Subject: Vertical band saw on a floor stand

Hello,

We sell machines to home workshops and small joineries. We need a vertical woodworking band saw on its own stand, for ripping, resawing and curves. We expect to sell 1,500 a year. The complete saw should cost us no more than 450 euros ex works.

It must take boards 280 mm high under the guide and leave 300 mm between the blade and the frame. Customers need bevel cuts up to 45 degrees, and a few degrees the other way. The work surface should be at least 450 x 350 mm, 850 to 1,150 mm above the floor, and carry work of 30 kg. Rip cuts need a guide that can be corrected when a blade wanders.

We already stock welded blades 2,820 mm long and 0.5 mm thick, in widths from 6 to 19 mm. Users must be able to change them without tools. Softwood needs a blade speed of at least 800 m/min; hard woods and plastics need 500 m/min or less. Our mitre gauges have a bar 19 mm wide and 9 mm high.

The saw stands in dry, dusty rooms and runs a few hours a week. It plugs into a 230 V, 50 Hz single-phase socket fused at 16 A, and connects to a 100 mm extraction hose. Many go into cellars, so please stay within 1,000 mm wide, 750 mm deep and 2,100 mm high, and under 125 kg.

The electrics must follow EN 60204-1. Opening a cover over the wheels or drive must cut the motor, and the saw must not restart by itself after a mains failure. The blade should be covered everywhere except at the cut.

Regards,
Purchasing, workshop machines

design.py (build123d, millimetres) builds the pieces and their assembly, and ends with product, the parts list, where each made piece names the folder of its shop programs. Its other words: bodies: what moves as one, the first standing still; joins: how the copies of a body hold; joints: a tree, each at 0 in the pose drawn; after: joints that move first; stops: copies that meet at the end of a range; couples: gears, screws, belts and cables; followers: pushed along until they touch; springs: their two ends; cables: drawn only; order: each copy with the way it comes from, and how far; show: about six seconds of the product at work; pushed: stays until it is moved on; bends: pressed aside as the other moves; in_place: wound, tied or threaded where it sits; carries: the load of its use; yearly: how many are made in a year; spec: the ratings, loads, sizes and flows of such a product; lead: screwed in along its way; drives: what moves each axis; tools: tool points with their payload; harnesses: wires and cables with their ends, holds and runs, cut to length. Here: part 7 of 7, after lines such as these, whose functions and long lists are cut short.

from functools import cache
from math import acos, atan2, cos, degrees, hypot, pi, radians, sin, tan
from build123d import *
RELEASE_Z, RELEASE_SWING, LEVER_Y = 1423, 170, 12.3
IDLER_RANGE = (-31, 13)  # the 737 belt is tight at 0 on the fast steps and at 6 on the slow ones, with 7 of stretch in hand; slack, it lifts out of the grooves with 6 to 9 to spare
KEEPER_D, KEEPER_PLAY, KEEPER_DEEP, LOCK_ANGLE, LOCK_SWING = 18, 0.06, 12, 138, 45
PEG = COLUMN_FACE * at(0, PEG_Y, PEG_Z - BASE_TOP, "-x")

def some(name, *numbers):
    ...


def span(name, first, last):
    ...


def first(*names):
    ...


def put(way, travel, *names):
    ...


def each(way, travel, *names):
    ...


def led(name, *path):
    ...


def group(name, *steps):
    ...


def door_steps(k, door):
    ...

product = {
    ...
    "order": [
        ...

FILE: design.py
        group("fence", first("Fence carrier"), put("+x", 100, "Drift cam"), put("+z", 50, "@drift knob"), put("+x", 70, "Cam screw")),
        put("-x", 190, "@fence"), led("@fence face", (10, 0, 10), (0, -520, 0)), *each("-x", 80, "Side washer", "@side knob"), put("-y", 30, "@fence lock"),
        put("+x", 20, "Resaw bar"), *each("-x", 70, "Fence washer", "Resaw lever"),

        *(led(f"Latch bolt-{k}", (-20.5, 0, 0), (-12, 0, 0), (0, -60, 0)) for k in (1, 2)),
        group("upper door", *door_steps(1, "Upper door"), put("-y", 20, "Door window")),
        group("lower door", *door_steps(2, "Lower door"), put("+y", 30, "Nut plate-5"), put("+x", 20, some("Shield washer", 1, 2)), put("+z", 60, "Blade shield"),
              *each("+x", 20, some("Shield washer", 3, 4), some("Shield screw", 1, 2))),
        *each("-y", 80, "@upper door", "@lower door"), put("-y", 30, span("Hinge screw", 9, 16)),
        *each("+x", 30, some("Door knob", 1, 2), some("Latch wave washer", 1, 2), some("Latch nut", 1, 2)),

        group("switch", first("Switch box"), put("-y", 60, "Start button body", "Start button cap"), put("-y", 60, "Stop button body", "Stop button cap"),
              put("+y", 50, some("Button nut", 1, 2))),
        group("cable plate", first("Cable plate"), put("-y", 20, "Contactor"), put("+y", 20, "Earth washer"),
              put("+y", 25, some("Panel screw", 9, 10), "Earth stud", some("Cable gland", 1, 2)), put("-y", 70, "Earth nut", some("Gland nut", 1, 2)),
              *each("+y", 40, "Lamp socket", span("Panel screw", 11, 14), "Socket cover", some("Fuse holder", 1, 2)), put("-y", 70, some("Fuse nut", 1, 2), span("Socket nut", 1, 4)),
              *each("-y", 70, "Earth nut-3", "Earth lock nut")),
        # The plate is wired on the bench; it lies beside the column on its long earth wire while that is bolted on through the opening
        *each("+y", 200, "Earth nut-2", "Earth lock nut-2"),
        led("Mains plug", (0, 0, 5), (0, 100, 0)), put("+y", 70, "@cable plate"), put("+y", 20, span("Panel screw", 5, 8)),
        put("-y", 40, "@switch"), put("-y", 30, span("Panel screw", 1, 4)),
        *each(tuple(PEG.z_axis.direction), 50, "Peg sleeve", "Peg screw"), led("Push stick", (0, 0, 2), tuple(PEG.z_axis.direction * 60)),
    ],

    "show": [
        {"move": {"upper latch": 90, "lower latch": 90}, "seconds": 0.2},
        {"move": {"upper door": 130, "lower door": 130, "release": RELEASE_SWING}, "seconds": 0.8},
        {"move": {"release": 0}, "seconds": 0.5},
        {"move": {"motor": 1080, "tension": 360}, "seconds": 1.6, "steady": True},
        {"move": {"upper door": 0, "lower door": 0, "tension": 0}, "seconds": 0.7},
        {"move": {"upper latch": 0, "lower latch": 0, "post lock": 360, "fence lock": 360, "table lock": LOCK_SWING}, "seconds": 0.3},
        {"move": {"post": 130}, "seconds": 0.7},
        {"move": {"fence": 120}, "seconds": 0.6},
        {"move": {"table": 30}, "seconds": 0.8},
        {"move": {"post lock": 0, "fence lock": 0, "table lock": 0, "start": 3}, "seconds": 0.3},
        {"move": {"start": 0, "motor": 2520, **{f"guide bearing {k}": 720 for k in (3, 6)}}, "seconds": 0.6, "steady": True},
        {"move": {"stop": 4}, "seconds": 0.2},
    ],
    "spec": {
        "size": [860, 700, 1892], "grams": 102000,  # net mass with the stand; the saw holds no oil
        "volts": 230, "watts": 1600,
        "mates": [["Lower back-1", "PCD 100"], ["Motor pulley-1", "keyed hub 19"], ["Switch box-1", "22 hole"],
                  ["Upper wheel-1", "housing seat 6203"], ["Lower wheel-1", "housing seat 6203"], ["Upper axle-1", "shaft seat 6203"], ["Lower axle-1", "shaft seat 6203"]],
        "work": [{"drive": "release", "by": "hand", "out": "shoe", "travel": 15, "newtons": 1270},
                 {"drive": "belt crank", "by": "hand", "out": "idler slide", "travel": IDLER_RANGE[1] - IDLER_RANGE[0], "newtons": 100}],
        "loads": [{"on": "Table-1", "newtons": 300}, {"joint": "motor", "newton_metres": 7.4}],
    },
}
